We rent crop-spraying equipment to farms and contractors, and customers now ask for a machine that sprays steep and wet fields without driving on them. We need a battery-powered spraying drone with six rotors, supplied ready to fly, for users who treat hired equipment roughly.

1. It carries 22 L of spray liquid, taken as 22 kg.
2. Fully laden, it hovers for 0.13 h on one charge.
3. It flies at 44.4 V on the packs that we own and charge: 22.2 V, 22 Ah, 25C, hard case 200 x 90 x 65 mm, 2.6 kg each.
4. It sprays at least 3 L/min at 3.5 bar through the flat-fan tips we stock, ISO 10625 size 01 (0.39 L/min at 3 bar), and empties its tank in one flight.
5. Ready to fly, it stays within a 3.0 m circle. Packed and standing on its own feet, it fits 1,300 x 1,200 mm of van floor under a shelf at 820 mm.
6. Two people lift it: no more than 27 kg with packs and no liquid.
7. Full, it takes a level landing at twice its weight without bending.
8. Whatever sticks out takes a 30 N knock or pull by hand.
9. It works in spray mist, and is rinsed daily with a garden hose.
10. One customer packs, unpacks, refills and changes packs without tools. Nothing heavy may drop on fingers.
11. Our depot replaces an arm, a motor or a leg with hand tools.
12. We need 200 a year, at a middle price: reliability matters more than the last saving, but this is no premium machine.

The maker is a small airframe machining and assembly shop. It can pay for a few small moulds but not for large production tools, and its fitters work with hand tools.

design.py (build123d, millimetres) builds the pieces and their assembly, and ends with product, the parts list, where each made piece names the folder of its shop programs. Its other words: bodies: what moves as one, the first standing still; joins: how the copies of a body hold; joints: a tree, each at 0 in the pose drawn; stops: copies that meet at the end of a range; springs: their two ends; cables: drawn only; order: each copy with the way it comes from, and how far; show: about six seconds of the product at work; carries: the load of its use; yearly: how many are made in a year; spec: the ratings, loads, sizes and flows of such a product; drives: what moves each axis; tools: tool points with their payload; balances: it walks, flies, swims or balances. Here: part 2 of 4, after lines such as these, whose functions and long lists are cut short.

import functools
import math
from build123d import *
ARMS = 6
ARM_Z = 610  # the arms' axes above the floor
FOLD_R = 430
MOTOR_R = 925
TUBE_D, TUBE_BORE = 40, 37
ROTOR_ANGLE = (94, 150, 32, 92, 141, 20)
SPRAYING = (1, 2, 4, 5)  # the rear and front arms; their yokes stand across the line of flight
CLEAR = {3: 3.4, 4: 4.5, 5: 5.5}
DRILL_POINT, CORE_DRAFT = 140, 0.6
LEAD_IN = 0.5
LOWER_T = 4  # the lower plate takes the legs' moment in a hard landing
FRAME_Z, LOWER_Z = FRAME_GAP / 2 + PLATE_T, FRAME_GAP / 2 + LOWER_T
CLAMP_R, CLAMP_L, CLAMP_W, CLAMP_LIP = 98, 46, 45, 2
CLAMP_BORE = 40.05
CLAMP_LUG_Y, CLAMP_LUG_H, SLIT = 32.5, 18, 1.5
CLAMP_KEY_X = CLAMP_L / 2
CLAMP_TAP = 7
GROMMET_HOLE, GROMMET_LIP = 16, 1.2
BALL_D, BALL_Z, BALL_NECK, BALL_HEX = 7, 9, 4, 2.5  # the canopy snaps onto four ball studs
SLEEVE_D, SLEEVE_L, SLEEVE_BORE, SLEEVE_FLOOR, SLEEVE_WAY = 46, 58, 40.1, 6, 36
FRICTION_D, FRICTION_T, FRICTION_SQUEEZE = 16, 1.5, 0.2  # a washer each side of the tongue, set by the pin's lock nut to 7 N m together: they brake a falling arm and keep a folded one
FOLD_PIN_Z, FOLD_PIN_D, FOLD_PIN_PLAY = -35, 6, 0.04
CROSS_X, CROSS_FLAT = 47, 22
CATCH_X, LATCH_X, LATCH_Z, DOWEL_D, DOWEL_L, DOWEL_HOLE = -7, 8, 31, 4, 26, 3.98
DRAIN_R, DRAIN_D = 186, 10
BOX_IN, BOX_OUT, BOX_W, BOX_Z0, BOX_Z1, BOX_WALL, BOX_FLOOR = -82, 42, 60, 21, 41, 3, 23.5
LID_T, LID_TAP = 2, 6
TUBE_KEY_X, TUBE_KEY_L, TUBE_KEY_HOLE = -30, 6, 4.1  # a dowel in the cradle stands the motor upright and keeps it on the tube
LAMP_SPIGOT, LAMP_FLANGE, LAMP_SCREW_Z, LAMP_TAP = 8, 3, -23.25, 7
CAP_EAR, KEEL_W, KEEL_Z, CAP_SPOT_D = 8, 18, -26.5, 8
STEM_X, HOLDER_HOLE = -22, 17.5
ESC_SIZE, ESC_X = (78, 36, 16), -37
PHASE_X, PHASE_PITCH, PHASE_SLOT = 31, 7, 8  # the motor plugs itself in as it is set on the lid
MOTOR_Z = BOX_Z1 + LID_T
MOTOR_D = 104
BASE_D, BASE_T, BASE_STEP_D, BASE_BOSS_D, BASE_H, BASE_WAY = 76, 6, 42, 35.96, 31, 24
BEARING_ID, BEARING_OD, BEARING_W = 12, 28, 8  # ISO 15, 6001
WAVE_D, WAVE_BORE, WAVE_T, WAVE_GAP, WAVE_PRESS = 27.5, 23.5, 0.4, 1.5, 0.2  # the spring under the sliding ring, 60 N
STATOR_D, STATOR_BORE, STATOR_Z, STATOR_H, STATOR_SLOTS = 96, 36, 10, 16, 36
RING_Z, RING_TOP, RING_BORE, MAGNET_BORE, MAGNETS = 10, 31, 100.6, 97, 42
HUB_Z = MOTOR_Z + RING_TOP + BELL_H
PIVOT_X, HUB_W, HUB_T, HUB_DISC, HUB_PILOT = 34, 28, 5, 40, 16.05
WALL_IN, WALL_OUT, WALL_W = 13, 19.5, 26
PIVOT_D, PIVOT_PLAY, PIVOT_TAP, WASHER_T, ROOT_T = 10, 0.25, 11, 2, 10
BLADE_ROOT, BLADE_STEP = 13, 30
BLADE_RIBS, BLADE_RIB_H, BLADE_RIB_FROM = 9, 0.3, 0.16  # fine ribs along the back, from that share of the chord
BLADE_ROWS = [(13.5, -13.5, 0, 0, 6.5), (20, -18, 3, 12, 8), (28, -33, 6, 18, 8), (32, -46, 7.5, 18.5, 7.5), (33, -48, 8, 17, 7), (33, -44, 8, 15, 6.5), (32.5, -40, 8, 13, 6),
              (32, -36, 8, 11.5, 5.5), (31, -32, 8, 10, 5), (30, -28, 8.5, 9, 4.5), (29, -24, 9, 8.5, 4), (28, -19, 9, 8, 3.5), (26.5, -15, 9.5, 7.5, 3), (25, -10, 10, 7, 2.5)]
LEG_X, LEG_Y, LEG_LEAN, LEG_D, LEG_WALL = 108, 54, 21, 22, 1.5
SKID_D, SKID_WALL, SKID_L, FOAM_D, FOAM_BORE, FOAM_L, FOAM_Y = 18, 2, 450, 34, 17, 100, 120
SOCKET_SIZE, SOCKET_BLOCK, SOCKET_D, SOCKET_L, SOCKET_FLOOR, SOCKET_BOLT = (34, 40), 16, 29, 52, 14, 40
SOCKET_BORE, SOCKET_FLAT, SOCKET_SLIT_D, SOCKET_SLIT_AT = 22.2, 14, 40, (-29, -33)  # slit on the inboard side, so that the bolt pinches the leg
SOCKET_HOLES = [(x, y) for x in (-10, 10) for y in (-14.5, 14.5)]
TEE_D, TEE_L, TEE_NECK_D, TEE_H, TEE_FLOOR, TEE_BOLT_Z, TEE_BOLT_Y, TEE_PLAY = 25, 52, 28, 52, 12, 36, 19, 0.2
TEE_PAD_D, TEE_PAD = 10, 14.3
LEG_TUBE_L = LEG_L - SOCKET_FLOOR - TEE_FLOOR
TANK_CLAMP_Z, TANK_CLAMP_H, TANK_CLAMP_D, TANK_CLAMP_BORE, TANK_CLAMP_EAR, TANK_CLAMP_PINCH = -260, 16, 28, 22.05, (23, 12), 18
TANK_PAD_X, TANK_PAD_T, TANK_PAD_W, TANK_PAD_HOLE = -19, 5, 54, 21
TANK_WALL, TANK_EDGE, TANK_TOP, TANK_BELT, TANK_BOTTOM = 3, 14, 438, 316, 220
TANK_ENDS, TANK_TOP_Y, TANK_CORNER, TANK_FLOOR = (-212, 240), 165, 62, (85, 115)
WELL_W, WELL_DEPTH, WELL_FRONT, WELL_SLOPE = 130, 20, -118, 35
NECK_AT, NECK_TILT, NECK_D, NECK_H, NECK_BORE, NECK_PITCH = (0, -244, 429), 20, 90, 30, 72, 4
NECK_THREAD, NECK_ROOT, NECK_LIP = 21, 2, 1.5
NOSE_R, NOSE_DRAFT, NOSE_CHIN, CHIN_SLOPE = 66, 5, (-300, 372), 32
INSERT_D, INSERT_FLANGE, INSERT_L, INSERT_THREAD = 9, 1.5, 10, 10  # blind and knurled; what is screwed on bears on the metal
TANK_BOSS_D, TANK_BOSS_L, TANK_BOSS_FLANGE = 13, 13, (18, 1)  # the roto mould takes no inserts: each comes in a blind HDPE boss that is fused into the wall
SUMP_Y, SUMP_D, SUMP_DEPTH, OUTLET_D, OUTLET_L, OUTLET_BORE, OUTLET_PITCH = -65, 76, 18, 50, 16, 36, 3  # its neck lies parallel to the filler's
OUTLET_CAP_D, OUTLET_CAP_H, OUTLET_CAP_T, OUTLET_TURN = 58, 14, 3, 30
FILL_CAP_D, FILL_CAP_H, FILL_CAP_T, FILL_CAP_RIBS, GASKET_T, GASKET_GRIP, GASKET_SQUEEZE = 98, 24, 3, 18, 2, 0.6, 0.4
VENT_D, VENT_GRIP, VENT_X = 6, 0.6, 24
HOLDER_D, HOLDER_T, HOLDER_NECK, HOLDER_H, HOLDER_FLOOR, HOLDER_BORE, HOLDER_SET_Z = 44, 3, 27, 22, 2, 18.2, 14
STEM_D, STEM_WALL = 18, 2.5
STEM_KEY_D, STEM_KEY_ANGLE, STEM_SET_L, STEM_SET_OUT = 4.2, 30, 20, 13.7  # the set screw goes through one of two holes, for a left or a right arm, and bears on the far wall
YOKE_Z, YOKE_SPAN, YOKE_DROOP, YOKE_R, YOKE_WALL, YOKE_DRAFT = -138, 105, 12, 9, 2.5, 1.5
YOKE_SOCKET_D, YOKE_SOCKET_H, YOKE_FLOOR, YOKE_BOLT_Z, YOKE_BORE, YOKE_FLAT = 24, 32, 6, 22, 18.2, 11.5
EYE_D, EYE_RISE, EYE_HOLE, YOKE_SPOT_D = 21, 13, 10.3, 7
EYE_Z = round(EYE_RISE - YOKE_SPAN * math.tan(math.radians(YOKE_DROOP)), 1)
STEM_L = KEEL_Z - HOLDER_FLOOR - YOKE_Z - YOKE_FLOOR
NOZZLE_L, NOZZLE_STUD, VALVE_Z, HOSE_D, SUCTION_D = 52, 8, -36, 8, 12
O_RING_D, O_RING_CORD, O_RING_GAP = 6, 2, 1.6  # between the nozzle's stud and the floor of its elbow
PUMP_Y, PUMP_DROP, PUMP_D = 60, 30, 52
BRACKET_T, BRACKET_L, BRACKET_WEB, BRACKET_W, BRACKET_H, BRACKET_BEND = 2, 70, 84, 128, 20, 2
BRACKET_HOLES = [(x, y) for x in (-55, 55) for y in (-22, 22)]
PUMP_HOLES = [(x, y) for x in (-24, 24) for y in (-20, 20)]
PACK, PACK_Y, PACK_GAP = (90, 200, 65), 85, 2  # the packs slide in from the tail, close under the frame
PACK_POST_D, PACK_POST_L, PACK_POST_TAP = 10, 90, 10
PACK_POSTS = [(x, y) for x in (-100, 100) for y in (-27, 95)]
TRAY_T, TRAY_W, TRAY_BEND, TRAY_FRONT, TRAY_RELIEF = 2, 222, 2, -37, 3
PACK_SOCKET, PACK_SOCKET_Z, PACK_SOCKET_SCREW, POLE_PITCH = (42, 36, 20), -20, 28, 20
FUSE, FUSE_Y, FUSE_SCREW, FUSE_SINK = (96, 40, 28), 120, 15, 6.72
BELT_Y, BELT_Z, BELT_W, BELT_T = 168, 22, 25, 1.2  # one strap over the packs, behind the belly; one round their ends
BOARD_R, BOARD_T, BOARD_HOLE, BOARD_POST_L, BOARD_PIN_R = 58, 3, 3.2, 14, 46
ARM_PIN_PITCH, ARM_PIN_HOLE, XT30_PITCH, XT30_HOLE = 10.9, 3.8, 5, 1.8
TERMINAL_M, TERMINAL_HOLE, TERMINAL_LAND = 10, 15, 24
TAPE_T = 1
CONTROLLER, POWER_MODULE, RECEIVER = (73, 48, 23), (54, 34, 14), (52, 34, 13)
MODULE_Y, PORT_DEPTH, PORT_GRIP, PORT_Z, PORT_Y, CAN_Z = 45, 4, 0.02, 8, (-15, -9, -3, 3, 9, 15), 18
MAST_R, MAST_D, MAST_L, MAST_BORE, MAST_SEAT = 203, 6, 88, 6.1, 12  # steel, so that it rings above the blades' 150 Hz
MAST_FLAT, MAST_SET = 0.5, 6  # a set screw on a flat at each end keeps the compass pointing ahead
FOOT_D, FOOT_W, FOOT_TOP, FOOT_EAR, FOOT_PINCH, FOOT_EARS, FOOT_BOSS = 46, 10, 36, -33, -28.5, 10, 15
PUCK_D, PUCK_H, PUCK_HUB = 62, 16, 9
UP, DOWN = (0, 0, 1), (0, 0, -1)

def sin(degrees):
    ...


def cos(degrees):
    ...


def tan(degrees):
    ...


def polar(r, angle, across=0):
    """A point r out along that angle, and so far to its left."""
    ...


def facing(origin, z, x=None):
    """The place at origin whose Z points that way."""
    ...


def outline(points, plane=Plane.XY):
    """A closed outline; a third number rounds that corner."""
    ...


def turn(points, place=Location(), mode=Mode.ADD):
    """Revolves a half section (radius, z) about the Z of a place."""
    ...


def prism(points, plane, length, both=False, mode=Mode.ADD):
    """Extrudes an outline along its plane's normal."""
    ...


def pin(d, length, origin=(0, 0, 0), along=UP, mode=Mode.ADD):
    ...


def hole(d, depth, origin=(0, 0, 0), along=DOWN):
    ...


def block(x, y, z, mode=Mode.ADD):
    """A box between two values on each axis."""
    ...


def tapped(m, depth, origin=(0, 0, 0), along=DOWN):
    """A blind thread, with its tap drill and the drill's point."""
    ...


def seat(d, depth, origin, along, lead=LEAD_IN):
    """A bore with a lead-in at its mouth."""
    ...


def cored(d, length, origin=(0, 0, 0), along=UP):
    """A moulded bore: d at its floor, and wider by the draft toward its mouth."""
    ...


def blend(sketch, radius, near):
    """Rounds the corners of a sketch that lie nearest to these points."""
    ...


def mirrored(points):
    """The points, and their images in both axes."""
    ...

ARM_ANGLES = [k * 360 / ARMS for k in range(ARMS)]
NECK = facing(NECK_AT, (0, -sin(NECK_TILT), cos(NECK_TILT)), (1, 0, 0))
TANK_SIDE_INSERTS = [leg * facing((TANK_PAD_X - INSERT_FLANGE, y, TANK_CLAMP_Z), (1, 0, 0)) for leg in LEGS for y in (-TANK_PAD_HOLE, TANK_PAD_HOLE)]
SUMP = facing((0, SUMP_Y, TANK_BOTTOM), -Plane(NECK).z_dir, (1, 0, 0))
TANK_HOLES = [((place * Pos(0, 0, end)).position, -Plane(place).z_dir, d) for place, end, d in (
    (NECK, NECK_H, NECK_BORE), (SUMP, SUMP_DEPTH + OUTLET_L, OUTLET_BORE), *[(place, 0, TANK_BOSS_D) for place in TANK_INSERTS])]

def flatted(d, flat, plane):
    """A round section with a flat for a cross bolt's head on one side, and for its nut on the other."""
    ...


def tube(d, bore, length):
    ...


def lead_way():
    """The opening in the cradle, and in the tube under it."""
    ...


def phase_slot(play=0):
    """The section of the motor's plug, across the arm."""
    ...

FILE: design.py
# ---------------------------------------------------------------- Landing gear

SOCKET_TOP = facing((0, 0, 0), (sin(LEG_LEAN), 0, cos(LEG_LEAN)), (cos(LEG_LEAN), 0, -sin(LEG_LEAN)))


def make_leg_socket():
    with BuildPart() as socket:
        with BuildSketch(Plane.XY.offset(-SOCKET_BLOCK)):
            RectangleRounded(*SOCKET_SIZE, 4)
        extrude(amount=2 * SOCKET_BLOCK)
        split(bisect_by=Plane(SOCKET_TOP), keep=Keep.BOTTOM)
        extrude(flatted(SOCKET_D, SOCKET_FLAT, Plane.XY.offset(-SOCKET_L)), SOCKET_L - SOCKET_BLOCK, dir=UP)
        seat(SOCKET_BORE, SOCKET_L - SOCKET_FLOOR, (0, 0, -SOCKET_L), UP)
        hole(CLEAR[4], SOCKET_D, (0, SOCKET_D / 2, -SOCKET_BOLT), (0, -1, 0))
        with BuildSketch(Plane.XZ):
            with Locations((SOCKET_SLIT_AT[0], SOCKET_SLIT_AT[1] - SOCKET_L / 2)):
                SlotCenterToCenter(SOCKET_L, SOCKET_SLIT_D, rotation=90)
        extrude(amount=SLIT / 2, both=True, mode=Mode.SUBTRACT)
        for x, y in SOCKET_HOLES:
            tapped(4, CLAMP_TAP, (SOCKET_TOP * Pos(x, y, 0)).position, -Plane(SOCKET_TOP).z_dir)
    return socket.part


LEG_HOLES = [((0, LEG_D / 2, LEG_TUBE_L + SOCKET_FLOOR - SOCKET_BOLT), (0, -1, 0)), ((LEG_D / 2, 0, TEE_BOLT_Z - TEE_FLOOR), (-1, 0, 0))]
SKID_HOLES = [((SKID_D / 2, 0, SKID_L / 2 + side * (LEG_Y + TEE_BOLT_Y)), (-1, 0, 0)) for side in (-1, 1)]
STEM_HOLES = [((0, STEM_D / 2, YOKE_BOLT_Z - YOKE_FLOOR), (0, -1, 0))]
STEM_KEYS = [((*polar(STEM_D / 2, a), STEM_L + HOLDER_FLOOR - HOLDER_SET_Z), (*polar(-1, a), 0)) for a in (-STEM_KEY_ANGLE, STEM_KEY_ANGLE)]


def drilled_tube(d, wall, length, holes, m):
    with BuildPart() as part:
        add(tube(d, d - 2 * wall, length))
        for origin, along in holes:
            hole(CLEAR[m], d, origin, along)
    return part.part


def make_leg():
    return drilled_tube(LEG_D, LEG_WALL, LEG_TUBE_L, LEG_HOLES, 4)


def make_skid():
    return drilled_tube(SKID_D, SKID_WALL, SKID_L, SKID_HOLES, 4)


def make_skid_foam():
    return tube(FOAM_D, FOAM_BORE, FOAM_L)


def tee_cores():
    """The seats of the skid, from each end, and that of the leg, whose floor is cored out."""
    r, seat_r, low = (SKID_D + TEE_PLAY) / 2, (LEG_D + TEE_PLAY) / 2, 3
    sections = [([(0, 0), (r, 0), (r + TEE_L / 2 * tan(CORE_DRAFT), TEE_L / 2), (0, TEE_L / 2)], facing((0, 0, 0), (0, side, 0))) for side in (1, -1)]
    sections.append(([(0, low), (r - 1, low), (LEG_D / 2 - LEG_WALL, TEE_FLOOR), (seat_r, TEE_FLOOR), (seat_r + (TEE_H - TEE_FLOOR) * tan(CORE_DRAFT), TEE_H), (0, TEE_H)], Location()))
    cores = []
    for points, place in sections:
        with BuildPart() as core:
            turn(points, place)
        cores.append(core.part)
    return cores


def make_skid_tee():
    """Y runs along the skid and Z up the leg. It has a bolt hole at each end, so that one tee fits all four corners."""
    with BuildPart() as tee:
        pin(TEE_D, TEE_L, (0, -TEE_L / 2, 0), (0, 1, 0))
        turn([(0, 0), (TEE_D / 2 - 2, 0), (TEE_NECK_D / 2, TEE_FLOOR + 2), (TEE_NECK_D / 2, TEE_H), (0, TEE_H)])
        bolts = [(0, TEE_BOLT_Z), (-TEE_BOLT_Y, 0), (TEE_BOLT_Y, 0)]
        for y, z in bolts:
            turn([(0, -TEE_PAD), (TEE_PAD_D / 2, -TEE_PAD), (TEE_PAD_D / 2 + 0.5, 0), (TEE_PAD_D / 2, TEE_PAD), (0, TEE_PAD)], facing((0, y, z), (1, 0, 0)))
        add(tee_cores(), mode=Mode.SUBTRACT)
        for y, z in bolts:
            hole(CLEAR[4], 2 * TEE_PAD, (TEE_PAD, y, z), (-1, 0, 0))
    return tee.part


def tank_clamp_plan():
    """A ring with two ears on one side and the tank's pad on the other."""
    reach, ears = TANK_CLAMP_EAR
    with BuildSketch() as plan:
        Circle(TANK_CLAMP_D / 2)
        with Locations(((reach + TANK_PAD_X) / 2, 0)):
            Rectangle(reach - TANK_PAD_X, ears)
        add(outline([(TANK_PAD_X, -TANK_PAD_W / 2), (TANK_PAD_X + TANK_PAD_T, -TANK_PAD_W / 2), (TANK_PAD_X + TANK_PAD_T, -12, 3.2), (0, -12),
                     (0, 12), (TANK_PAD_X + TANK_PAD_T, 12, 3.2), (TANK_PAD_X + TANK_PAD_T, TANK_PAD_W / 2), (TANK_PAD_X, TANK_PAD_W / 2)]))
        blend(plan, 3.2, [(x, j * y) for x, y in ((TANK_CLAMP_D / 2, ears / 2), (-7, 12)) for j in (-1, 1)])
    return plan.sketch


def make_tank_clamp():
    reach, ears = TANK_CLAMP_EAR
    with BuildPart() as clamp:
        extrude(tank_clamp_plan(), TANK_CLAMP_H / 2, both=True)
        block((0, reach), (-SLIT / 2, SLIT / 2), (-TANK_CLAMP_H, TANK_CLAMP_H), Mode.SUBTRACT)
        for side in (-1, 1):
            seat(TANK_CLAMP_BORE, TANK_CLAMP_H / 2, (0, 0, side * TANK_CLAMP_H / 2), (0, 0, -side))
        hole(CLEAR[4], ears, (TANK_CLAMP_PINCH, 0, 0), (0, -1, 0))
        hole(4, ears, (TANK_CLAMP_PINCH, 0, 0), (0, 1, 0))
        for side in (-1, 1):
            hole(CLEAR[5], TANK_PAD_T, (TANK_PAD_X, side * TANK_PAD_HOLE, 0), (1, 0, 0))
    return clamp.part


# ---------------------------------------------------------------- Tank

def faceted(faces, inset):
    """A convex body with round edges. faces: a point and the outward normal of each, on the right side; the left is its image."""
    with BuildPart() as body:
        with Locations((0, 0, TANK_BELT)):
            Box(800, 800, 600)
        for (x, y, z), (i, j, k) in faces:
            for side in {1, -1 if i else 1}:
                split(bisect_by=Plane(origin=(side * x, y, z), z_dir=(side * i, j, k)).offset(-TANK_EDGE), keep=Keep.BOTTOM)
        offset(amount=TANK_EDGE - inset, kind=Kind.ARC)
    return body.part


@functools.cache
def tank_body(inset):
    """The shut tank as a solid, so far under its skin. Its sides lean with the legs."""
    side = TANK_SIDE_INSERTS[0].position
    belt_x, depth = side.X + (side.Z - TANK_BELT) * tan(LEG_LEAN), TANK_BELT - TANK_BOTTOM
    faces = [((0, 0, TANK_TOP), UP), ((0, 0, TANK_BOTTOM), DOWN), (tuple(side), (cos(LEG_LEAN), 0, sin(LEG_LEAN))), ((belt_x, 0, TANK_BELT), (depth, 0, TANK_FLOOR[0] - belt_x))]
    for end, y in zip((-1, 1), TANK_ENDS):
        corner = (belt_x - TANK_CORNER, y, TANK_BELT)
        faces += [((0, y, TANK_BELT), (0, end * (TANK_TOP - TANK_BELT), abs(y) - TANK_TOP_Y)), ((0, y, TANK_BELT), (0, end * depth, TANK_FLOOR[1] - abs(y))),
                  (corner, (1, end, 0.45)), (corner, (1, end, -1.4))]
    nose = [(NECK_AT, tuple(Plane(NECK).z_dir)), ((0, 0, TANK_TOP + 9), UP), ((0, -TANK_TOP_Y - 8, TANK_TOP + 9), (0, 1, 1.6)), ((0, WELL_FRONT, 0), (0, 1, 0)), ((0, *NOSE_CHIN), (0, -sin(CHIN_SLOPE), -cos(CHIN_SLOPE)))]
    for a in (0, 40, 75):
        x, y = polar(NOSE_R, a - 90)
        nose.append(((x, NECK_AT[1] + y * cos(NECK_TILT), NECK_AT[2] + y * sin(NECK_TILT)), (sin(a), -cos(a), tan(NOSE_DRAFT))))
    grow = inset * tan((90 - WELL_SLOPE) / 2)
    with BuildPart() as well:
        with BuildSketch(Plane.XY.offset(TANK_TOP - WELL_DEPTH - inset)):
            with Locations((0, WELL_FRONT - grow)):
                RectangleRounded(WELL_W + 2 * grow, 4 * TANK_TOP_Y, 15 + grow, align=(Align.CENTER, Align.MIN))
        extrude(amount=2 * WELL_DEPTH, taper=-WELL_SLOPE)
    with BuildPart() as body:
        add(faceted(faces, inset))
        add(faceted(nose, inset))
        add(well.part, mode=Mode.SUBTRACT)
        r, top, root = NECK_D / 2 - inset, NECK_H - inset, NECK_ROOT + inset  # drum thread S90 x 4
        turn([(0, -2 * TANK_WALL), (r + root + 0.1, -2 * TANK_WALL), (r + root + 0.1, -inset), (r, -inset, root), (r, top, NECK_LIP), (0, top)], NECK)
        r, bowl, top = OUTLET_D / 2 - inset, SUMP_DEPTH - inset * tan(22.5), SUMP_DEPTH + OUTLET_L - inset
        turn([(0, -SUMP_DEPTH), (SUMP_D / 2 - inset, -SUMP_DEPTH), (SUMP_D / 2 - inset, bowl - (SUMP_D - OUTLET_D) / 2), (r, bowl), (r, top, NECK_LIP), (0, top)], SUMP)
        fillet(body.edges(Select.LAST).filter_by(GeomType.ELLIPSE), root)
    return body.part


def make_tank():
    with BuildPart() as tank:
        add(tank_body(0))
        add(tank_body(TANK_WALL), mode=Mode.SUBTRACT)
        for mouth, along, d in TANK_HOLES:
            hole(d, 2 * TANK_WALL, mouth, along)
    return tank.part


def make_cap_gasket():
    return tube(NECK_D + GASKET_GRIP, NECK_BORE, GASKET_T)


def make_outlet_gasket():
    return tube(OUTLET_D + GASKET_GRIP, OUTLET_BORE, GASKET_T)


def make_pump_bracket():
    """A hat section; the origin is between its flanges, on the face that lies on the inserts."""
    t, r, web, w, h = BRACKET_T, BRACKET_BEND, BRACKET_WEB / 2, BRACKET_W / 2, BRACKET_H
    half = [(w, -t), (web, -t, r), (web, -h, r + t)], [(web - t, t - h, r), (web - t, 0, r + t), (w, 0)]
    image = [[(-p[0], *p[1:]) for p in reversed(part)] for part in half]
    with BuildPart() as bracket:
        prism(half[0] + image[0] + image[1] + half[1], Plane.XZ, BRACKET_L / 2, both=True)
        for points, m in ((BRACKET_HOLES, 5), (PUMP_HOLES, 4)):
            for x, y in points:
                hole(CLEAR[m], h, (x, y, 0))
    return bracket.part


# ---------------------------------------------------------------- Spray brackets and antenna

def make_stem_holder():
    with BuildPart() as holder:
        turn([(0, 0), (HOLDER_D / 2, 0), (HOLDER_D / 2, -HOLDER_T), (HOLDER_NECK / 2, -HOLDER_T), (HOLDER_NECK / 2, LEAD_IN - HOLDER_H), (HOLDER_NECK / 2 - LEAD_IN, -HOLDER_H), (0, -HOLDER_H)])
        seat(HOLDER_BORE, HOLDER_H - HOLDER_FLOOR, (0, 0, -HOLDER_H), UP)
        hole(STEM_D - 2 * STEM_WALL, HOLDER_FLOOR)
        hole(4, HOLDER_NECK, (0, 0, -HOLDER_SET_Z), (0, 1, 0))
        for side in (-1, 1):
            hole(CLEAR[4], HOLDER_T, (side * HOLDER_HOLE, 0, 0))
    return holder.part


def make_stem():
    with BuildPart() as stem:
        add(drilled_tube(STEM_D, STEM_WALL, STEM_L, STEM_HOLES, 3))
        for origin, along in STEM_KEYS:
            hole(STEM_KEY_D, STEM_D / 2, origin, along)
    return stem.part


def yoke_body(inset):
    """The yoke as a solid, so far under its skin: two round-backed arms, a boss between them and an eye at each end."""
    r, low, slope = YOKE_R - inset, -60, tan(YOKE_DRAFT)
    with BuildPart() as body:
        for side in (-1, 1):
            with BuildSketch(Plane(origin=(0, 0, 0), x_dir=(0, side, 0), z_dir=(side, 0, 0))):
                with BuildLine():
                    ThreePointArc((-r * cos(YOKE_DRAFT), r * sin(YOKE_DRAFT)), (0, r), (r * cos(YOKE_DRAFT), r * sin(YOKE_DRAFT)))
                    Polyline((r * cos(YOKE_DRAFT), r * sin(YOKE_DRAFT)), (r + 20 * slope, -20), (-r - 20 * slope, -20), (-r * cos(YOKE_DRAFT), r * sin(YOKE_DRAFT)))
                make_face()
            extrude(amount=YOKE_SPAN / cos(YOKE_DROOP), dir=(side * cos(YOKE_DROOP), 0, -sin(YOKE_DROOP)))
        if inset:
            hole(YOKE_BORE + 2 * inset, YOKE_SOCKET_H, (0, 0, YOKE_FLOOR - inset), UP)
        bosses = [(0, YOKE_SOCKET_D, YOKE_FLOOR if inset else YOKE_SOCKET_H), (-YOKE_SPAN, EYE_D, EYE_Z), (YOKE_SPAN, EYE_D, EYE_Z)]
        for x, d, top in bosses:
            turn([(0, low), (d / 2 - inset + (top - low) * slope, low), (d / 2 - inset, top - inset), (0, top - inset)], Pos(x, 0, 0))
    return body.part


def under_yoke(reach=150):
    """All that lies under the yoke's open edge."""
    with BuildPart() as room:
        prism([(0, -YOKE_R), (reach, -YOKE_R - reach * tan(YOKE_DROOP)), (reach, -reach), (-reach, -reach), (-reach, -YOKE_R - reach * tan(YOKE_DROOP))], Plane.XZ, reach, both=True)
    return room.part


def make_spray_yoke(drilled=True):
    with BuildPart() as yoke:
        add(yoke_body(0))
        add(yoke_body(YOKE_WALL), mode=Mode.SUBTRACT)
        add(under_yoke(), mode=Mode.SUBTRACT)
        cored(YOKE_BORE, YOKE_SOCKET_H, (0, 0, YOKE_FLOOR))
        for side in (-1, 1):
            hole(EYE_HOLE, 2 * YOKE_WALL, (side * YOKE_SPAN, 0, EYE_Z))
        if drilled:
            for side in (-1, 1):
                hole(CLEAR[3], YOKE_SOCKET_D, (0, 0, YOKE_BOLT_Z), (0, side, 0))
                hole(YOKE_SPOT_D, YOKE_SOCKET_D, (0, side * YOKE_FLAT, YOKE_BOLT_Z), (0, side, 0))
    return yoke.part


def mast_foot_section():
    """A ring with the mast's boss above and two ears below."""
    with BuildSketch(Plane.YZ) as ring:
        Circle(FOOT_D / 2)
        Rectangle(FOOT_BOSS, FOOT_TOP, align=(Align.CENTER, Align.MIN))
        Rectangle(FOOT_EARS, -FOOT_EAR, align=(Align.CENTER, Align.MAX))
        blend(ring, 3.2, mirrored([(FOOT_EARS / 2, FOOT_D / 2)]))
    return ring.sketch


def make_mast_foot():
    with BuildPart() as foot:
        extrude(mast_foot_section(), FOOT_W / 2, both=True)
        block((-FOOT_W, FOOT_W), (-SLIT / 2, SLIT / 2), (FOOT_EAR, 0), Mode.SUBTRACT)
        for side in (-1, 1):
            seat(CLAMP_BORE, FOOT_W / 2, (side * FOOT_W / 2, 0, 0), (-side, 0, 0))
        hole(MAST_BORE, MAST_SEAT, (0, 0, FOOT_TOP))
        hole(3, FOOT_BOSS, (0, 0, FOOT_TOP - MAST_SEAT + MAST_SET), (0, -1, 0))
        hole(CLEAR[3], FOOT_EARS, (0, 0, FOOT_PINCH), (0, -1, 0))
        hole(3, FOOT_EARS, (0, 0, FOOT_PINCH), (0, 1, 0))
    return foot.part


def make_mast():
    """A plain rod, with a flat for a set screw near each end."""
    r, c = MAST_D / 2, LEAD_IN
    with BuildPart() as mast:
        turn([(0, 0), (r - c, 0), (r, c), (r, MAST_L - c), (r - c, MAST_L), (0, MAST_L)])
        for z in (MAST_SET, MAST_L - MAST_SET):
            block((-r, r), (-r, MAST_FLAT - r), (z - MAST_SET / 2, z + MAST_SET / 2), Mode.SUBTRACT)
    return mast.part


# ---------------------------------------------------------------- Bought: fasteners and bearings

def hexagon(flats, height, z=0, mode=Mode.ADD):
    prism([polar(flats / 2 / cos(30), a) for a in range(0, 360, 60)], Plane.XY.offset(z), height, mode=mode)


def shank(m, length):
    return [(m / 2, 0), (m / 2, 0.12 * m - length), (0.385 * m, -length), (0, -length)]


KEY = {3: (2.5, 2), 4: (3, 2.5), 5: (4, 3), 10: (8, 6)}  # hexagon sockets of ISO 4762 and ISO 7380


@functools.cache
def make_cap_screw(m, length):  # ISO 4762
    r = {3: 5.5, 4: 7, 5: 8.5}[m] / 2
    with BuildPart() as screw:
        turn([(0, m), (0.9 * r, m), (r, 0.9 * m), (r, 0), *shank(m, length)])
        hexagon(KEY[m][0], m, 0.45 * m, Mode.SUBTRACT)
    return screw.part


@functools.cache
def make_button_screw(m, length):  # ISO 7380
    r, h = {3: 5.7, 4: 7.6, 5: 9.5, 10: 17.5}[m] / 2, 0.55 * m
    with BuildPart() as screw:
        turn([(0, h), (0.41 * r, h), (0.9 * r, 0.4 * h), (r, 0.15 * h), (r, 0), *shank(m, length)])
        hexagon(KEY[m][1], h, 0.4 * h, Mode.SUBTRACT)
    return screw.part


def make_sunk_screw(m, length):  # ISO 10642
    r = 1.12 * m
    with BuildPart() as screw:
        turn([(0, 0), (r, 0), (m / 2, m / 2 - r), *shank(m, length)[1:]])
        hexagon(KEY[m][1], m / 2, -m / 2, Mode.SUBTRACT)
    return screw.part


def make_set_screw(m, length):  # ISO 4026
    with BuildPart() as screw:
        turn([(0, 0), *shank(m, length)])
        hexagon(m / 2, m / 2, -m / 2, Mode.SUBTRACT)
    return screw.part


@functools.cache
def make_lock_nut(m):  # ISO 10511, and ISO 7040 from M5
    flats, body, height = {3: (5.5, 2.4, 4), 4: (7, 3.2, 5), 5: (8, 4.7, 6.2)}[m]
    with BuildPart() as nut:
        hexagon(flats, body)
        turn([(0, body), (0.47 * flats, body), (0.4 * flats, height), (0, height)])
        hole(m, height, along=UP)
    return nut.part


STUD = 8


def make_standoff(m, length):
    """Male and female; the origin is on its shoulder."""
    with BuildPart() as standoff:
        hexagon({3: 5.5, 4: 7}[m], length)
        turn([(0, 0), *shank(m, STUD)])
        hole(m, STUD, (0, 0, length))
    return standoff.part


def make_ball_stud():
    with BuildPart() as stud:
        hexagon(7, BALL_HEX)
        turn([(0, BALL_Z), (BALL_NECK / 2, BALL_Z), (BALL_NECK / 2, 0), *shank(3, STUD)])
        with Locations((0, 0, BALL_Z)):
            Sphere(BALL_D / 2)
    return stud.part


def make_dowel(length):  # ISO 8734
    r = DOWEL_D / 2
    with BuildPart() as dowel:
        turn([(0, 0), (r - 0.4, 0), (r, 0.4), (r, length - 0.4), (r - 0.4, length), (0, length)])
    return dowel.part


def make_bearing_inner():
    return tube(17.1, BEARING_ID, BEARING_W)


def make_bearing_outer():
    return tube(BEARING_OD, 17.7, BEARING_W)


def make_blade_washer(thickness):
    return tube(20, 10.5, thickness)


def make_friction_washer():
    return tube(FRICTION_D, FOLD_PIN_D, FRICTION_T)


def make_bearing_spring():
    """Three waves, drawn a little into the ring that they press."""
    rise, width = WAVE_GAP + WAVE_PRESS - WAVE_T, (WAVE_D - WAVE_BORE) / 2
    with BuildPart() as spring:
        for start in range(0, 360, 60):
            loft([Rot(0, 0, a) * outline([(WAVE_BORE / 2 + u, rise * (1 - cos(3 * a)) / 2 + v) for u, v in ((0, 0), (width, 0), (width, WAVE_T), (0, WAVE_T))], Plane.XZ) for a in range(start, start + 61, 10)])
    return spring.part


def make_o_ring():
    with BuildPart() as ring:
        Torus((O_RING_D + O_RING_CORD) / 2, O_RING_CORD / 2)
    return ring.part


def make_tank_insert():  # its knurl is not drawn
    with BuildPart() as insert:
        pin(INSERT_D, INSERT_FLANGE + INSERT_L, (0, 0, INSERT_FLANGE), DOWN)
        hole(5, INSERT_THREAD, (0, 0, INSERT_FLANGE))
    return insert.part


def make_tank_boss():
    """The origin is on the tank's skin, under the flange that is spin-welded to it."""
    r, (flange, t) = TANK_BOSS_D / 2, TANK_BOSS_FLANGE
    with BuildPart() as boss:
        turn([(0, t), (flange / 2 - t, t), (flange / 2, 0), (r, 0), (r, -TANK_BOSS_L, 3), (0, -TANK_BOSS_L)])
        hole(INSERT_D, t + INSERT_L, (0, 0, t))
    return boss.part


def make_grommet(ways, size=GROMMET_HOLE):
    """ways: the place and diameter of each thing that it grips."""
    r, lip = size / 2, GROMMET_LIP
    with BuildPart() as grommet:
        turn([(0, -lip), (r + lip, -lip), (r + lip, 0), (r, 0), (r, LOWER_T), (r + lip, LOWER_T), (r + lip, LOWER_T + lip), (0, LOWER_T + lip)])
        for x, y, d in ways:
            hole(d, LOWER_T + 2 * lip, (x, y, -lip), UP)
    return grommet.part


def make_antenna_grommet():
    """As it lies in the drain hole; the origin is on the tube's axis, which runs along Z."""
    lip, down = 1.5, (1, 0, 0)
    with BuildPart() as grommet:
        pin(DRAIN_D + 2 * lip, TUBE_D, along=down)
        add(Pos(0, 0, -DRAIN_D) * tube(TUBE_D, TUBE_BORE, 2 * DRAIN_D), mode=Mode.SUBTRACT)
        pin(DRAIN_D, TUBE_D, along=down)
        add(Pos(0, 0, -DRAIN_D) * tube(TUBE_D + 2 * lip, TUBE_BORE - 2 * lip, 2 * DRAIN_D), mode=Mode.INTERSECT)
        hole(DRAIN_D - 2 * lip, TUBE_D, along=down)
    return grommet.part


def make_skid_plug():
    r = SKID_D / 2 - SKID_WALL
    with BuildPart() as plug:
        turn([(0, -12), (r - 1, -12), (r + 0.045, -11), (r + 0.045, 0), (SKID_D / 2, 0), (SKID_D / 2, 5, 3), (0, 5)])
    return plug.part


# ---------------------------------------------------------------- Bought: tubes and drive

INNER_R, OUTER_R = CLAMP_R + CLAMP_LIP, FOLD_R + SLEEVE_FLOOR


def make_inner_tube():
    with BuildPart() as part:
        add(tube(TUBE_D, TUBE_BORE, FOLD_R - SLEEVE_FLOOR - INNER_R))
        hole(CLEAR[4], TUBE_D, (0, TUBE_D / 2, FOLD_R - CROSS_X - INNER_R), (0, -1, 0))
        hole(4.1, TUBE_D, (0, 0, CLAMP_R + CLAMP_KEY_X - INNER_R), (-1, 0, 0))
        hole(DRAIN_D, TUBE_D, (0, 0, DRAIN_R - INNER_R), (1, 0, 0))
    return part.part


def make_outer_tube():
    """It runs right through the motor's clamp."""
    mount = Pos(0, 0, MOTOR_R - OUTER_R) * Rot(0, -90, 0)
    with BuildPart() as part:
        add(drilled_tube(TUBE_D, (TUBE_D - TUBE_BORE) / 2, MOTOR_R + BOX_OUT - OUTER_R, [((0, TUBE_D / 2, FOLD_R + CROSS_X - OUTER_R), (0, -1, 0))], 4))
        extrude(mount * lead_way(), TUBE_D, dir=(-1, 0, 0), mode=Mode.SUBTRACT)
        hole(TUBE_KEY_HOLE, TUBE_D, (0, 0, MOTOR_R + TUBE_KEY_X - OUTER_R), (-1, 0, 0))
    return part.part


def make_stator():
    r = STATOR_D / 2
    with BuildPart() as stator:
        with BuildSketch():
            Circle(r)
            with PolarLocations(r, STATOR_SLOTS):
                Rectangle(8, 2, mode=Mode.SUBTRACT)
            Circle(STATOR_BORE / 2, mode=Mode.SUBTRACT)
            with PolarLocations(24.5, 12):
                Circle(3, mode=Mode.SUBTRACT)
        extrude(amount=STATOR_H)
        for z, way in ((0, -1), (STATOR_H, 1)):  # the windings' ends
            turn([(29, z), (43.5, z), (43.5, z + way), (41.5, z + 3 * way), (31, z + 3 * way), (29, z + way)])
    return stator.part


def make_magnet_ring():
    with BuildPart() as ring:
        add(tube(MOTOR_D, RING_BORE, RING_TOP - RING_Z))
        with BuildSketch(Plane.XY.offset(STATOR_Z - RING_Z)):
            with PolarLocations(MAGNET_BORE / 2, MAGNETS):
                Rectangle(2.2, 6, align=(Align.MIN, Align.CENTER))
        extrude(amount=STATOR_H)
    return ring.part


def rounded_box(size, radius):
    with BuildPart() as box:
        with BuildSketch():
            RectangleRounded(size[0], size[1], radius)
        extrude(amount=size[2])
        chamfer(box.edges().group_by(Axis.Z)[-1], radius / 4)
    return box.part


ESC_END = ESC_X + ESC_SIZE[0] / 2
ESC_PLUG, ESC_PLUG_Z, LAMP_PLUG, LAMP_PLUG_AT, PLUG_IN, PLUG_STAND = (21, 8), 4.5, (5, 4), (-14.5, 9), 7, 8  # width and height; places from the box's floor
PHASE_SOCKET, PHASE_IN, PHASE_SEAT = ((26, BOX_OUT - BOX_WALL), (-14, 19), (BOX_FLOOR, BOX_Z1 - 0.5)), 10, 5
PHASE_D, ARM_LEAD_D, MAIN_D = 5.5, 4.5, 11.5  # 10, 12 and 4 AWG in silicone


def make_drive_plug(size, less=0):
    """It stands out along X from the controller's end; the origin is on its axis."""
    with BuildPart() as plug:
        prism([(y, z - size[1] / 2) for y, z in keyed(*size, -less)], Plane.YZ.offset(-PLUG_IN), PLUG_IN + PLUG_STAND)
    return plug.part


def make_speed_controller():
    with BuildPart() as controller:
        add(rounded_box(ESC_SIZE, 1))
        for size, (y, z) in ((ESC_PLUG, (0, ESC_PLUG_Z)), (LAMP_PLUG, LAMP_PLUG_AT)):
            add(Pos(ESC_SIZE[0] / 2, y, z) * make_drive_plug(size, PORT_GRIP), mode=Mode.SUBTRACT)
    return controller.part


def make_phase_plug(less=0):
    """It lines the slot in the motor's base; one corner of its nose is cut off as a key."""
    low = PHASE_SOCKET[2][1] - PHASE_IN - MOTOR_Z
    with BuildPart() as plug:
        extrude(Pos(0, 0, low) * phase_slot(-0.1 - 2 * less), BASE_T - low, dir=UP)
        block((PHASE_X + 2, PHASE_X + PHASE_SLOT), (PHASE_PITCH, 2 * PHASE_PITCH), (low, -LID_T), Mode.SUBTRACT)
        for k in (-1, 0, 1):
            hole(PHASE_D, PHASE_SEAT, (PHASE_X, k * PHASE_PITCH, BASE_T))
    return plug.part

def make_phase_socket():
    with BuildPart() as socket:
        block(*PHASE_SOCKET)
        add(Pos(0, 0, MOTOR_Z) * make_phase_plug(PORT_GRIP), mode=Mode.SUBTRACT)
    return socket.part


def make_arm_lamp():
    """Its spigot stops the tube's bore, and its tab is screwed to the cap's keel; seven lenses stand on its face."""
    r, bore, tab = TUBE_D / 2, TUBE_BORE / 2 - 0.1, (-LAMP_SCREW_Z, 0, 0)
    with BuildPart() as lamp:
        turn([(0, -LAMP_SPIGOT), (bore - LEAD_IN, -LAMP_SPIGOT), (bore, LEAD_IN - LAMP_SPIGOT), (bore, 0), (r + 1.5, 0), (r + 1.5, LAMP_FLANGE), (r - 2, LAMP_FLANGE), (r - 3, 12, 3), (0, 12)])
        with Locations(*[(*polar(out, a), 8.5) for out, a in ((0, 0), *[(9.5, a) for a in ARM_ANGLES])]):
            Sphere(5.5, rotation=(0, 90, 0))
        with BuildSketch():
            with Locations((tab[0] / 2, 0)):
                SlotCenterToCenter(tab[0], 8)
        extrude(amount=LAMP_FLANGE)
        hole(CLEAR[3], LAMP_FLANGE, tab, UP)
    return lamp.part


def blade_section(x, lead, trail, rise, pitch, thick, hand):
    """An aerofoil across the blade, with ribs on its back; near the root it is thick to its trailing edge."""
    chord, root = (lead - trail) / cos(pitch), max(0, 1 - x / 80) ** 2

    def skin(u, proud=0):
        s = u * u
        v = 0.16 * chord * s * (1 - s) * (1 - root) + u * (thick * 1.2 * (1 - s) + 0.5 + 3 * root) + proud * (1 - root)
        return x, hand * (lead - s * chord * cos(pitch) - v * sin(pitch)), ROOT_T / 2 + rise - s * chord * sin(pitch) + v * cos(pitch)
    smooth = [-1, -0.75, -0.5, -0.25, 0, 0.2, math.sqrt(BLADE_RIB_FROM)]
    ribs = [skin(math.sqrt(BLADE_RIB_FROM + (1 - BLADE_RIB_FROM) * k / (2 * BLADE_RIBS)), k % 2 * BLADE_RIB_H) for k in range(2 * BLADE_RIBS + 1)] + [skin(-1)]
    return Face(Wire([Edge.make_spline([skin(u) for u in smooth], parameters=smooth), *[Edge.make_line(a, b) for a, b in zip(ribs, ribs[1:])]]))


def make_blade(hand):
    """hand: 1 for a rotor that turns anticlockwise seen from above."""
    r, stop = HUB_W / 2, PIVOT_X - WALL_OUT
    with BuildPart() as blade:
        loft([blade_section(BLADE_ROOT + k * BLADE_STEP, *row, hand) for k, row in enumerate(BLADE_ROWS)])
        with BuildSketch():
            Circle(r)
            Polygon((0, -r), (WALL_W / 2, -stop), (BLADE_ROOT + 1, -stop), (BLADE_ROOT + 1, stop), (WALL_W / 2, stop), (0, r), align=None)
        extrude(amount=ROOT_T)
        hole(PIVOT_D, ROOT_T, along=UP)
    return blade.part


# ---------------------------------------------------------------- Bought: liquid

PUMP_Z = TANK_BOTTOM - INSERT_FLANGE - BRACKET_H
PUMP_HEAD, PUMP_PORT, PUMP_PORT_X, PUMP_PASSAGE, ELBOW_MOUTH = (18, 62), 40, 38, 6, (12, -24)
OUTLET_PORT, METER_L, METER_H, PUSH_IN, SUCTION_IN, PUSH_GRIP = (26, 0, 16), 52, 24, 10, 14, 0.08
SEALED_D, SEALED_IN, SEALED_OUT, PUMP_PLUG_AT = 10, 6, 12, (-30, -24, -PUMP_DROP)
MANIFOLD_PORTS = [(x, y) for x in (-24, 24) for y in (12, 30)]


def make_pump():
    """The origin is on the foot's face; the shaft lies along Y, the inlet looks to +X and the outlet to -X."""
    z, (y0, y1) = -PUMP_DROP, PUMP_HEAD
    with BuildPart() as pump:
        block((-30, 30), (-27, 27), (-7, 0))
        pin(PUMP_D, y0 + 48, (0, -48, z), (0, 1, 0))
        prism([(x, z + v, 8) for x, v in ((-25, -25), (25, -25), (25, 25), (-25, 25))], Plane.XZ.offset(-y1), y1 - y0)
        pin(18, 2 * PUMP_PORT_X, (-PUMP_PORT_X, PUMP_PORT, z), (1, 0, 0))
        pin(30, 5, (0, y1, z), (0, 1, 0))
        pin(16, 37, (0, PUMP_PORT, z), DOWN)  # the bypass valve
        pin(SEALED_D + 4, SEALED_IN + 2, PUMP_PLUG_AT, (1, 0, 0))
        hole(SEALED_D - 2 * PORT_GRIP, SEALED_IN, PUMP_PLUG_AT, (1, 0, 0))
        hole(36.6, 42, (0, -41, z), (0, 1, 0))
        hole(6.05, 64, (0, -48, z), (0, 1, 0))
        hole(PUMP_PASSAGE, 2 * PUMP_PORT_X, (-PUMP_PORT_X, PUMP_PORT, z), (1, 0, 0))
        for side in (1, -1):
            hole(PUSH_IN, PUSH_IN, (side * PUMP_PORT_X, PUMP_PORT, z), (-side, 0, 0))
        for x, y in PUMP_HOLES:
            hole(4, 7, (x, y, 0))
    return pump.part


def make_pump_rotor():
    with BuildPart() as rotor:
        pin(36, 41.6, (0, -40.8, -PUMP_DROP), (0, 1, 0))
        pin(6, 61, (0, -45.5, -PUMP_DROP), (0, 1, 0))
    return rotor.part


def make_manifold():
    with BuildPart() as manifold:
        pin(PUSH_IN + PUSH_GRIP, 9, (0, -9, 0), (0, 1, 0))
        pin(16, 40, along=(0, 1, 0))
        for x, y in MANIFOLD_PORTS:
            pin(14, abs(x), (0, y, 0), (x, 0, 0))
        for x, y in MANIFOLD_PORTS:
            hole(PUMP_PASSAGE - 1, abs(x), (0, y, 0), (x, 0, 0))
            hole(HOSE_D, PUSH_IN, (x, y, 0), (-x, 0, 0))
        hole(PUMP_PASSAGE, 44, (0, -9, 0), (0, 1, 0))
    return manifold.part


def make_tank_outlet():
    """A screw cap with a strainer on it and a swivel elbow under it; the origin is where its gasket lies, and Z points down."""
    r, low, (x, _, z) = OUTLET_CAP_D / 2, OUTLET_CAP_T - OUTLET_CAP_H, OUTLET_PORT
    with BuildPart() as outlet:
        turn([(0, -36), (14, -36), (14, 0), (OUTLET_D / 2, 0), (OUTLET_D / 2, low), (r, low), (r, OUTLET_CAP_T, 2), (10.5, OUTLET_CAP_T), (10.5, z + 11, 4), (0, z + 11)])
        for place in PolarLocations(r, 8).locations:
            turn([(0, low), (2.5, low), (2.5, 0), (0, 0)], place)
        pin(20, x, (0, 0, z), (1, 0, 0))
        turn([(0, -34), (12, -34), (12, 0), (5, 0), (5, z + 5), (0, z + 5)], mode=Mode.SUBTRACT)
        hole(8, x, OUTLET_PORT, (-1, 0, 0))
        hole(SUCTION_D, SUCTION_IN, OUTLET_PORT, (-1, 0, 0))
        with Locations((0, 0, -14)), PolarLocations(13, 6):
            Box(6, 9, 24, mode=Mode.SUBTRACT)
    return outlet.part


METER_PLUG_D, METER_PLUG_AT = 8, (0, METER_L / 2 - 6, METER_H / 2)  # too small for the pump's plug and its 44.4 V


def make_flow_meter():
    with BuildPart() as meter:
        pin(PUSH_IN + PUSH_GRIP, 9, (0, -9, 0), (0, 1, 0))
        pin(16, METER_L, along=(0, 1, 0))
        pin(20, METER_L / 2, (0, METER_L, 0), (0, -1, 0))
        pin(34, METER_H, METER_PLUG_AT, DOWN)
        hole(PUMP_PASSAGE, METER_L + 9, (0, -9, 0), (0, 1, 0))
        hole(SUCTION_D, SUCTION_IN, (0, METER_L, 0), (0, -1, 0))
        hole(METER_PLUG_D - 2 * PORT_GRIP, SEALED_IN, METER_PLUG_AT)
    return meter.part


def make_pump_elbow():
    with BuildPart() as elbow:
        pin(PUSH_IN + PUSH_GRIP, 16, (-9, 0, 0), (1, 0, 0))
        pin(18, 33, (*ELBOW_MOUTH, 0), (0, 1, 0))
        hole(PUMP_PASSAGE, 21, (-9, 0, 0), (1, 0, 0))
        hole(PUMP_PASSAGE, 28, (*ELBOW_MOUTH, 0), (0, 1, 0))
        hole(PUSH_IN, PUSH_IN, (*ELBOW_MOUTH, 0), (0, 1, 0))
    return elbow.part


STEM_TEE, TEE_PORT = (0, 16, 42), 20


def make_hose_tee():
    with BuildPart() as tee:
        pin(14, 2 * TEE_PORT, (-TEE_PORT, 0, 0), (1, 0, 0))
        pin(13.9, TEE_PORT)
        hole(5, 2 * TEE_PORT, (-TEE_PORT, 0, 0), (1, 0, 0))
        hole(4.8, TEE_PORT, along=UP)
        for x, z in ((-1, 0), (1, 0), (0, 1)):
            hole(HOSE_D, PUSH_IN, (x * TEE_PORT, 0, z * TEE_PORT), (-x, 0, -z))
    return tee.part


def make_stem_tie():
    with BuildPart() as tie:
        for grow, mode in ((1, Mode.ADD), (0, Mode.SUBTRACT)):
            with BuildSketch():
                a, b = STEM_D / 2 + grow, 6.95 + grow
                lean = math.degrees(math.asin((a - b) / STEM_TEE[1]))
                Circle(a)
                with Locations((0, STEM_TEE[1])):
                    Circle(b)
                add(outline([polar(a, lean), (b * cos(lean), STEM_TEE[1] + b * sin(lean)), (-b * cos(lean), STEM_TEE[1] + b * sin(lean)), polar(a, 180 - lean)]))
            extrude(amount=3.6, mode=mode)
    return tie.part


HOSE_Z, LEG_HOSE = [-(d + HOSE_D) / 2 - 2.2 for d in (TUBE_D, LEG_D)]


def make_hose_tie(d, hose_z):
    with BuildPart() as tie:
        with BuildSketch(Plane.YZ):
            Circle(d / 2 + 1.3)
            with Locations((0, hose_z)):
                Circle(HOSE_D / 2 + 1.5)
                Circle(HOSE_D / 2 + 0.2, mode=Mode.SUBTRACT)
            Circle(d / 2, mode=Mode.SUBTRACT)
        extrude(amount=2.4, both=True)
    return tie.part


def make_nozzle_body():
    """The origin is on the shoulder under the M10 x 1 stud; the anti-drip valve looks to +X."""
    with BuildPart() as body:
        turn([(0, NOZZLE_STUD), (5, NOZZLE_STUD), (5, 0), (7.5, 0), (7.5, VALVE_Z + 8), (9, VALVE_Z + 8), (9, -NOZZLE_L), (0, -NOZZLE_L)])
        valve = facing((0, 0, VALVE_Z), (1, 0, 0))
        turn([(0, 0), (7, 0), (7, 11), (11, 13), (11, 26), (6, 27), (6, 34), (0, 34)], valve)
        for a in range(0, 360, 60):
            pin(4, 11, (14, 11 * cos(a), VALVE_Z + 11 * sin(a)), (1, 0, 0))
        hole(4, NOZZLE_L + NOZZLE_STUD, (0, 0, NOZZLE_STUD))
    return body.part


def make_nozzle_cap():
    """Its tip is ISO 10625 size 01: eight give 1.8 L/min at 1 bar and 3.6 at 4 bar, where the pump's bypass opens; size 015 takes its whole 5."""
    with BuildPart() as cap:
        turn([(9, 4), (11.5, 4), (11.5, -8, 2), (6.5, -9), (6, -16, 1.5), (0.33, -16), (2, -12), (2, 0), (9, 0)])
        for side in (-1, 1):
            block((-1.2, 1.2), (side * 10.5, side * 16), (-10, 1))
    return cap.part


ELBOW_PORT, ELBOW_FLOOR = ((-14, 0, 24), (-1, 0, 1)), NOZZLE_STUD - YOKE_WALL + O_RING_GAP


def make_hose_elbow():
    with BuildPart() as elbow:
        hexagon(14, 6)
        turn([(0, 6), (6.9, 6), (6.9, 15, 4), (0, 15)])
        pin(13, 14 * math.sqrt(2), (0, 0, 10), ELBOW_PORT[1])
        hole(10, ELBOW_FLOOR, along=UP)
        hole(HOSE_D, PUSH_IN, ELBOW_PORT[0], (1, 0, -1))
        hole(4, 11, along=UP)
        hole(4.4, 20, (0, 0, 10), ELBOW_PORT[1])
    return elbow.part


def make_tank_cap():
    """The origin is under its crown, where the gasket lies."""
    r, low = FILL_CAP_D / 2, FILL_CAP_T - FILL_CAP_H
    with BuildPart() as cap:
        turn([(VENT_D / 2, 0), (NECK_D / 2, 0), (NECK_D / 2, low), (r - 0.5, low), (r - 1, FILL_CAP_T + 1, 2), (r - 7, FILL_CAP_T + 1), (r - 8, FILL_CAP_T), (VENT_D / 2, FILL_CAP_T)])
        for place in PolarLocations(r - 1.7, FILL_CAP_RIBS).locations:
            turn([(0, low), (3.2, low), (2.7, FILL_CAP_T - 2, 1.5), (0, FILL_CAP_T - 2)], place)
        hole(NECK_D, FILL_CAP_H)  # drum thread S90 x 4
        turn([(0, FILL_CAP_T), (2.1, FILL_CAP_T), (2, FILL_CAP_T + 4), (0, FILL_CAP_T + 4)], Pos(VENT_X, 0, 0))  # the vent plug's tether hangs on this
    return cap.part


def make_vent_plug():
    with BuildPart() as plug:
        with BuildSketch():
            Circle(9)
            with Locations((VENT_X, 0)):
                Circle(8)
            Rectangle(VENT_X, 5, align=(Align.MIN, Align.CENTER))
        extrude(amount=1.5)
        turn([(0, 6), (5, 6), (6, 0), ((VENT_D + VENT_GRIP) / 2, 0), ((VENT_D + VENT_GRIP) / 2, -FILL_CAP_T - 2), (0, -FILL_CAP_T - 2)])
        hole(4, 2, (VENT_X, 0, 0), UP)
        hole(1.5, 12, (0, 0, 6))
    return plug.part


# ---------------------------------------------------------------- Bought: electrics

PACK_Z = -LOWER_Z - PACK_POST_L
SOCKET_H, SOCKET_W, SOCKET_OUT, PLUG_OUT = 10.5, 21, 24, 40
TERMINAL_W, TERMINAL_H, LUG_T, LUG_L, LUG_D, LUG_Z = 20, 12, 2.5, 32, 12, 6.5
PORT_OUT, PACK_SOCKET_OUT, PACK_PLUG_OUT, PACK_EAR_T, PACK_LEAD_Z = 9, 12, 38, 7, 51
STATUS_D, STATUS_TOP, STATUS_L = 12, -22, 40
PUMP_LEADS = [(-2, 2, 2), (-2, -2, 2), (2, 2, 2.5), (2, -2, 2.5)]  # place in the bundle and diameter: plus, minus, pulse, meter


def make_battery():
    return rounded_box(PACK, 6)


def make_battery_strap():
    w, z0, z1 = PACK[0] + PACK_GAP / 2, -TRAY_T, PACK[2]
    with BuildPart() as strap:
        for grow, mode in ((BELT_T, Mode.ADD), (0, Mode.SUBTRACT)):
            c = 1.5 + grow * tan(22.5)
            prism([(-w - grow, z0 - grow), (w + grow, z0 - grow), (w + grow, z1 + grow - c - grow * 0.2), (w + grow - c - grow * 0.2, z1 + grow),
                   (c + grow * 0.2 - w - grow, z1 + grow), (-w - grow, z1 + grow - c - grow * 0.2)], Plane.XZ, BELT_W / 2, both=True, mode=mode)
    return strap.part


def make_end_strap():
    """It is looped round both rear posts, and draws the packs onto their buffer."""
    (x, y), end = PACK_POSTS[-1], PACK_Y + PACK[1] / 2
    with BuildPart() as strap:
        with BuildSketch():
            for grow, mode in ((BELT_T, Mode.ADD), (0, Mode.SUBTRACT)):
                w = x - PACK_POST_D / 2 - BELT_T + grow
                add(outline([(-w, y), (w, y), (w, end + grow, 8 + grow), (-w, end + grow, 8 + grow)]), mode=mode)
            with Locations((-x, y), (x, y)):
                Circle(PACK_POST_D / 2 + BELT_T)
                Circle(PACK_POST_D / 2, mode=Mode.SUBTRACT)
        extrude(amount=BELT_W / 2, both=True)
    return strap.part


def pack_plug_section(grow=0):
    return [(x, z - PACK_SOCKET[2] / 2) for x, z in keyed(*PACK_SOCKET[::2], grow)]


def make_pack_socket():
    """The origin is on its ears, which lie behind the tray's panel; it looks to +Y."""
    w, length, h = PACK_SOCKET
    mouth = Plane.XZ.offset(-PACK_SOCKET_OUT)
    with BuildPart() as socket:
        with BuildSketch(mouth):
            RectangleRounded(w, h, 3)
        extrude(amount=length)
        with BuildSketch(Plane.XZ):
            SlotCenterToCenter(2 * PACK_SOCKET_SCREW, 10)
        extrude(amount=PACK_EAR_T)
        prism(pack_plug_section(-2), mouth, 15, mode=Mode.SUBTRACT)
        for side in (-1, 1):
            hole(4, PACK_EAR_T, (side * PACK_SOCKET_SCREW, 0, 0), (0, -1, 0))
    return socket.part


def make_pack_plug():
    mouth = Plane.XZ.offset(-PACK_SOCKET_OUT)
    with BuildPart() as plug:
        prism(pack_plug_section(), Plane.XZ.offset(-PACK_PLUG_OUT), PACK_PLUG_OUT - PACK_SOCKET_OUT)
        prism(pack_plug_section(PORT_GRIP - 2), mouth, 15)
    return plug.part


def make_main_fuse():  # the holder with its cover on; the fuse and the lugs on its studs are inside
    with BuildPart() as holder:
        add(rounded_box(FUSE, 6))
        for side in (-1, 1):
            hole(3, STUD, (side * FUSE_SCREW, 0, 0), UP)
    return holder.part


def make_status_lamp():
    r = STATUS_D / 2
    with BuildPart() as lamp:
        turn([(0, 0), (r - 1, 0), (r, -1), (r, 14 - STATUS_L), (r - 1, 13 - STATUS_L), (r - 1, -STATUS_L, 3), (0, -STATUS_L)])
    return lamp.part


def make_sealed_plug(d):
    r = d / 2
    with BuildPart() as plug:
        turn([(0, -SEALED_IN), (r, -SEALED_IN), (r, 0), (r + 2, 0), (r + 2, 7), (r + 0.5, SEALED_OUT), (0, SEALED_OUT)])
    return plug.part


def keyed(width, height, grow=0):
    """The outline of a plug: two corners are cut, so that it goes in one way."""
    w, c = width / 2 + grow, height / 4
    return [(-w, -grow), (w - c, -grow), (w, c - grow), (w, height + grow - c), (w - c, height + grow), (-w, height + grow)]


def make_arm_socket():  # the origin is on the board, between its pins
    with BuildPart() as socket:
        prism(keyed(SOCKET_W, SOCKET_H), Plane.YZ.offset(-3), SOCKET_OUT + 3)
        prism(keyed(SOCKET_W, SOCKET_H, -1.2), Plane.YZ.offset(SOCKET_OUT - 9), 9, mode=Mode.SUBTRACT)
        for side in (-1, 1):
            pin(ARM_PIN_HOLE - 0.3, BOARD_T + 1, (0, side * ARM_PIN_PITCH / 2, 0), DOWN)
    return socket.part


def make_arm_plug():
    with BuildPart() as plug:
        prism(keyed(SOCKET_W, SOCKET_H, -1.18), Plane.YZ.offset(SOCKET_OUT - 9), 9)
        prism(keyed(SOCKET_W, SOCKET_H), Plane.YZ.offset(SOCKET_OUT), PLUG_OUT - SOCKET_OUT)
    return plug.part


def make_outlet_socket():  # XT30UPB-F
    with BuildPart() as socket:
        prism([(x, y - 2.6) for x, y in keyed(10.2, 5.2)], Plane.XY, 5)
        prism([(x, y - 2.6) for x, y in keyed(10.2, 5.2, -0.7)], Plane.XY, 10)
    return socket.part


def make_outlet_plug():  # XT30U-M
    with BuildPart() as plug:
        prism([(x, y - 2.6) for x, y in keyed(10.2, 5.2)], Plane.XY.offset(5), 8)
        prism([(x, y - 2.6) for x, y in keyed(10.2, 5.2, -0.72)], Plane.XY, 10, mode=Mode.SUBTRACT)
    return plug.part


def make_board_terminal():
    """Its knurled spigot is pressed into the board's plated hole, and soldered there."""
    r, spigot, c = TERMINAL_W / 2, TERMINAL_HOLE / 2 + PORT_GRIP, LEAD_IN
    with BuildPart() as terminal:
        turn([(0, -BOARD_T - 1), (spigot - c, -BOARD_T - 1), (spigot, c - BOARD_T - 1), (spigot, 0), (r, 0), (r, TERMINAL_H), (0, TERMINAL_H)])
        hole(TERMINAL_M, TERMINAL_H + BOARD_T + 1, (0, 0, TERMINAL_H))
    return terminal.part


def make_cable_lug():
    """Its barrel is drawn with the sleeve that is shrunk on it."""
    with BuildPart() as lug:
        with BuildSketch():
            Circle(TERMINAL_W / 2)
            Rectangle(12, LUG_L / 2 + 2, align=(Align.CENTER, Align.MAX))
            Circle((TERMINAL_M + 0.5) / 2, mode=Mode.SUBTRACT)
        extrude(amount=LUG_T)
        pin(LUG_D, LUG_L - 12, (0, -LUG_L, LUG_Z), (0, 1, 0))
    return lug.part


def make_module(size):
    return rounded_box(size, 4)


CAN_PORT = Pos(CONTROLLER[0] / 2, 0, CAN_Z) * Rot(90, 0, 0)
SIGNAL_PITCH, CAN_PITCH = 2.54, 1.25  # the antenna's plug is threaded through the arm's drain hole


def make_flight_controller():
    with BuildPart() as controller:
        add(make_module(CONTROLLER))
        for a in (0, 180):
            for y in PORT_Y:
                add(Rot(0, 0, a) * Pos(CONTROLLER[0] / 2, y, PORT_Z) * make_signal_plug(3, SIGNAL_PITCH, PORT_GRIP), mode=Mode.SUBTRACT)
        add(CAN_PORT * make_signal_plug(4, CAN_PITCH, PORT_GRIP), mode=Mode.SUBTRACT)
    return controller.part


def make_foam_tape(size):
    with BuildPart() as tape:
        Box(size[0] - 8, size[1] - 8, TAPE_T, align=(Align.CENTER, Align.CENTER, Align.MIN))
    return tape.part


def make_signal_plug(poles, pitch, less=0):
    """A row of poles, with a key rib; it stands out along X."""
    half = round(pitch * poles / 2 + 0.2, 1)
    with BuildPart() as plug:
        block((-PORT_DEPTH, PORT_OUT), (less - 1.3, 1.3 - less), (-half, half))
        block((-PORT_DEPTH, PORT_OUT), (-0.5, 0.5), (half, half + 0.8))
    return plug.part


PUCK_SET_Z = MAST_SEAT - PUCK_HUB - MAST_SET


def make_antenna():
    r = PUCK_D / 2
    with BuildPart() as puck:
        turn([(0, 0), (r - 4, 0), (r, 4, 2), (r, PUCK_H - 5, 3), (r - 7, PUCK_H - 1), (r - 8.5, PUCK_H - 1), (r - 9, PUCK_H), (0, PUCK_H)])
        pin(FOOT_BOSS, PUCK_HUB, along=DOWN)
        hole(MAST_BORE, MAST_SEAT, (0, 0, -PUCK_HUB), UP)
        hole(3, FOOT_BOSS / 2, (0, 0, PUCK_SET_Z), (0, -1, 0))
    return puck.part


# ---------------------------------------------------------------- Places

BODY = Pos(0, 0, ARM_Z)
ARM = [BODY * Rot(0, 0, a) for a in ARM_ANGLES]
FOLD = [arm * Pos(FOLD_R, 0, 0) for arm in ARM]
CLAMP = [arm * Pos(CLAMP_R, 0, 0) for arm in ARM]
MOUNT = [arm * Pos(MOTOR_R, 0, 0) for arm in ARM]
MOTOR = [mount * Pos(0, 0, MOTOR_Z) for mount in MOUNT]
HUB = [Pos(*polar(MOTOR_R, a), ARM_Z + HUB_Z) * Rot(0, 0, parked) for a, parked in zip(ARM_ANGLES, ROTOR_ANGLE)]
PIVOT = [hub * Rot(0, 0, a) * Pos(PIVOT_X, 0, 0) for hub in HUB for a in (0, 180)]
HAND = [1 - 2 * (k % 2) for k in range(ARMS)]
HOLDER = [MOUNT[k] * Pos(STEM_X, 0, KEEL_Z) for k in SPRAYING]
YOKE = [Pos(*polar(MOTOR_R + STEM_X, ARM_ANGLES[k]), ARM_Z + YOKE_Z) * Rot(0, 0, 180 * (ARM_ANGLES[k] < 180)) for k in SPRAYING]
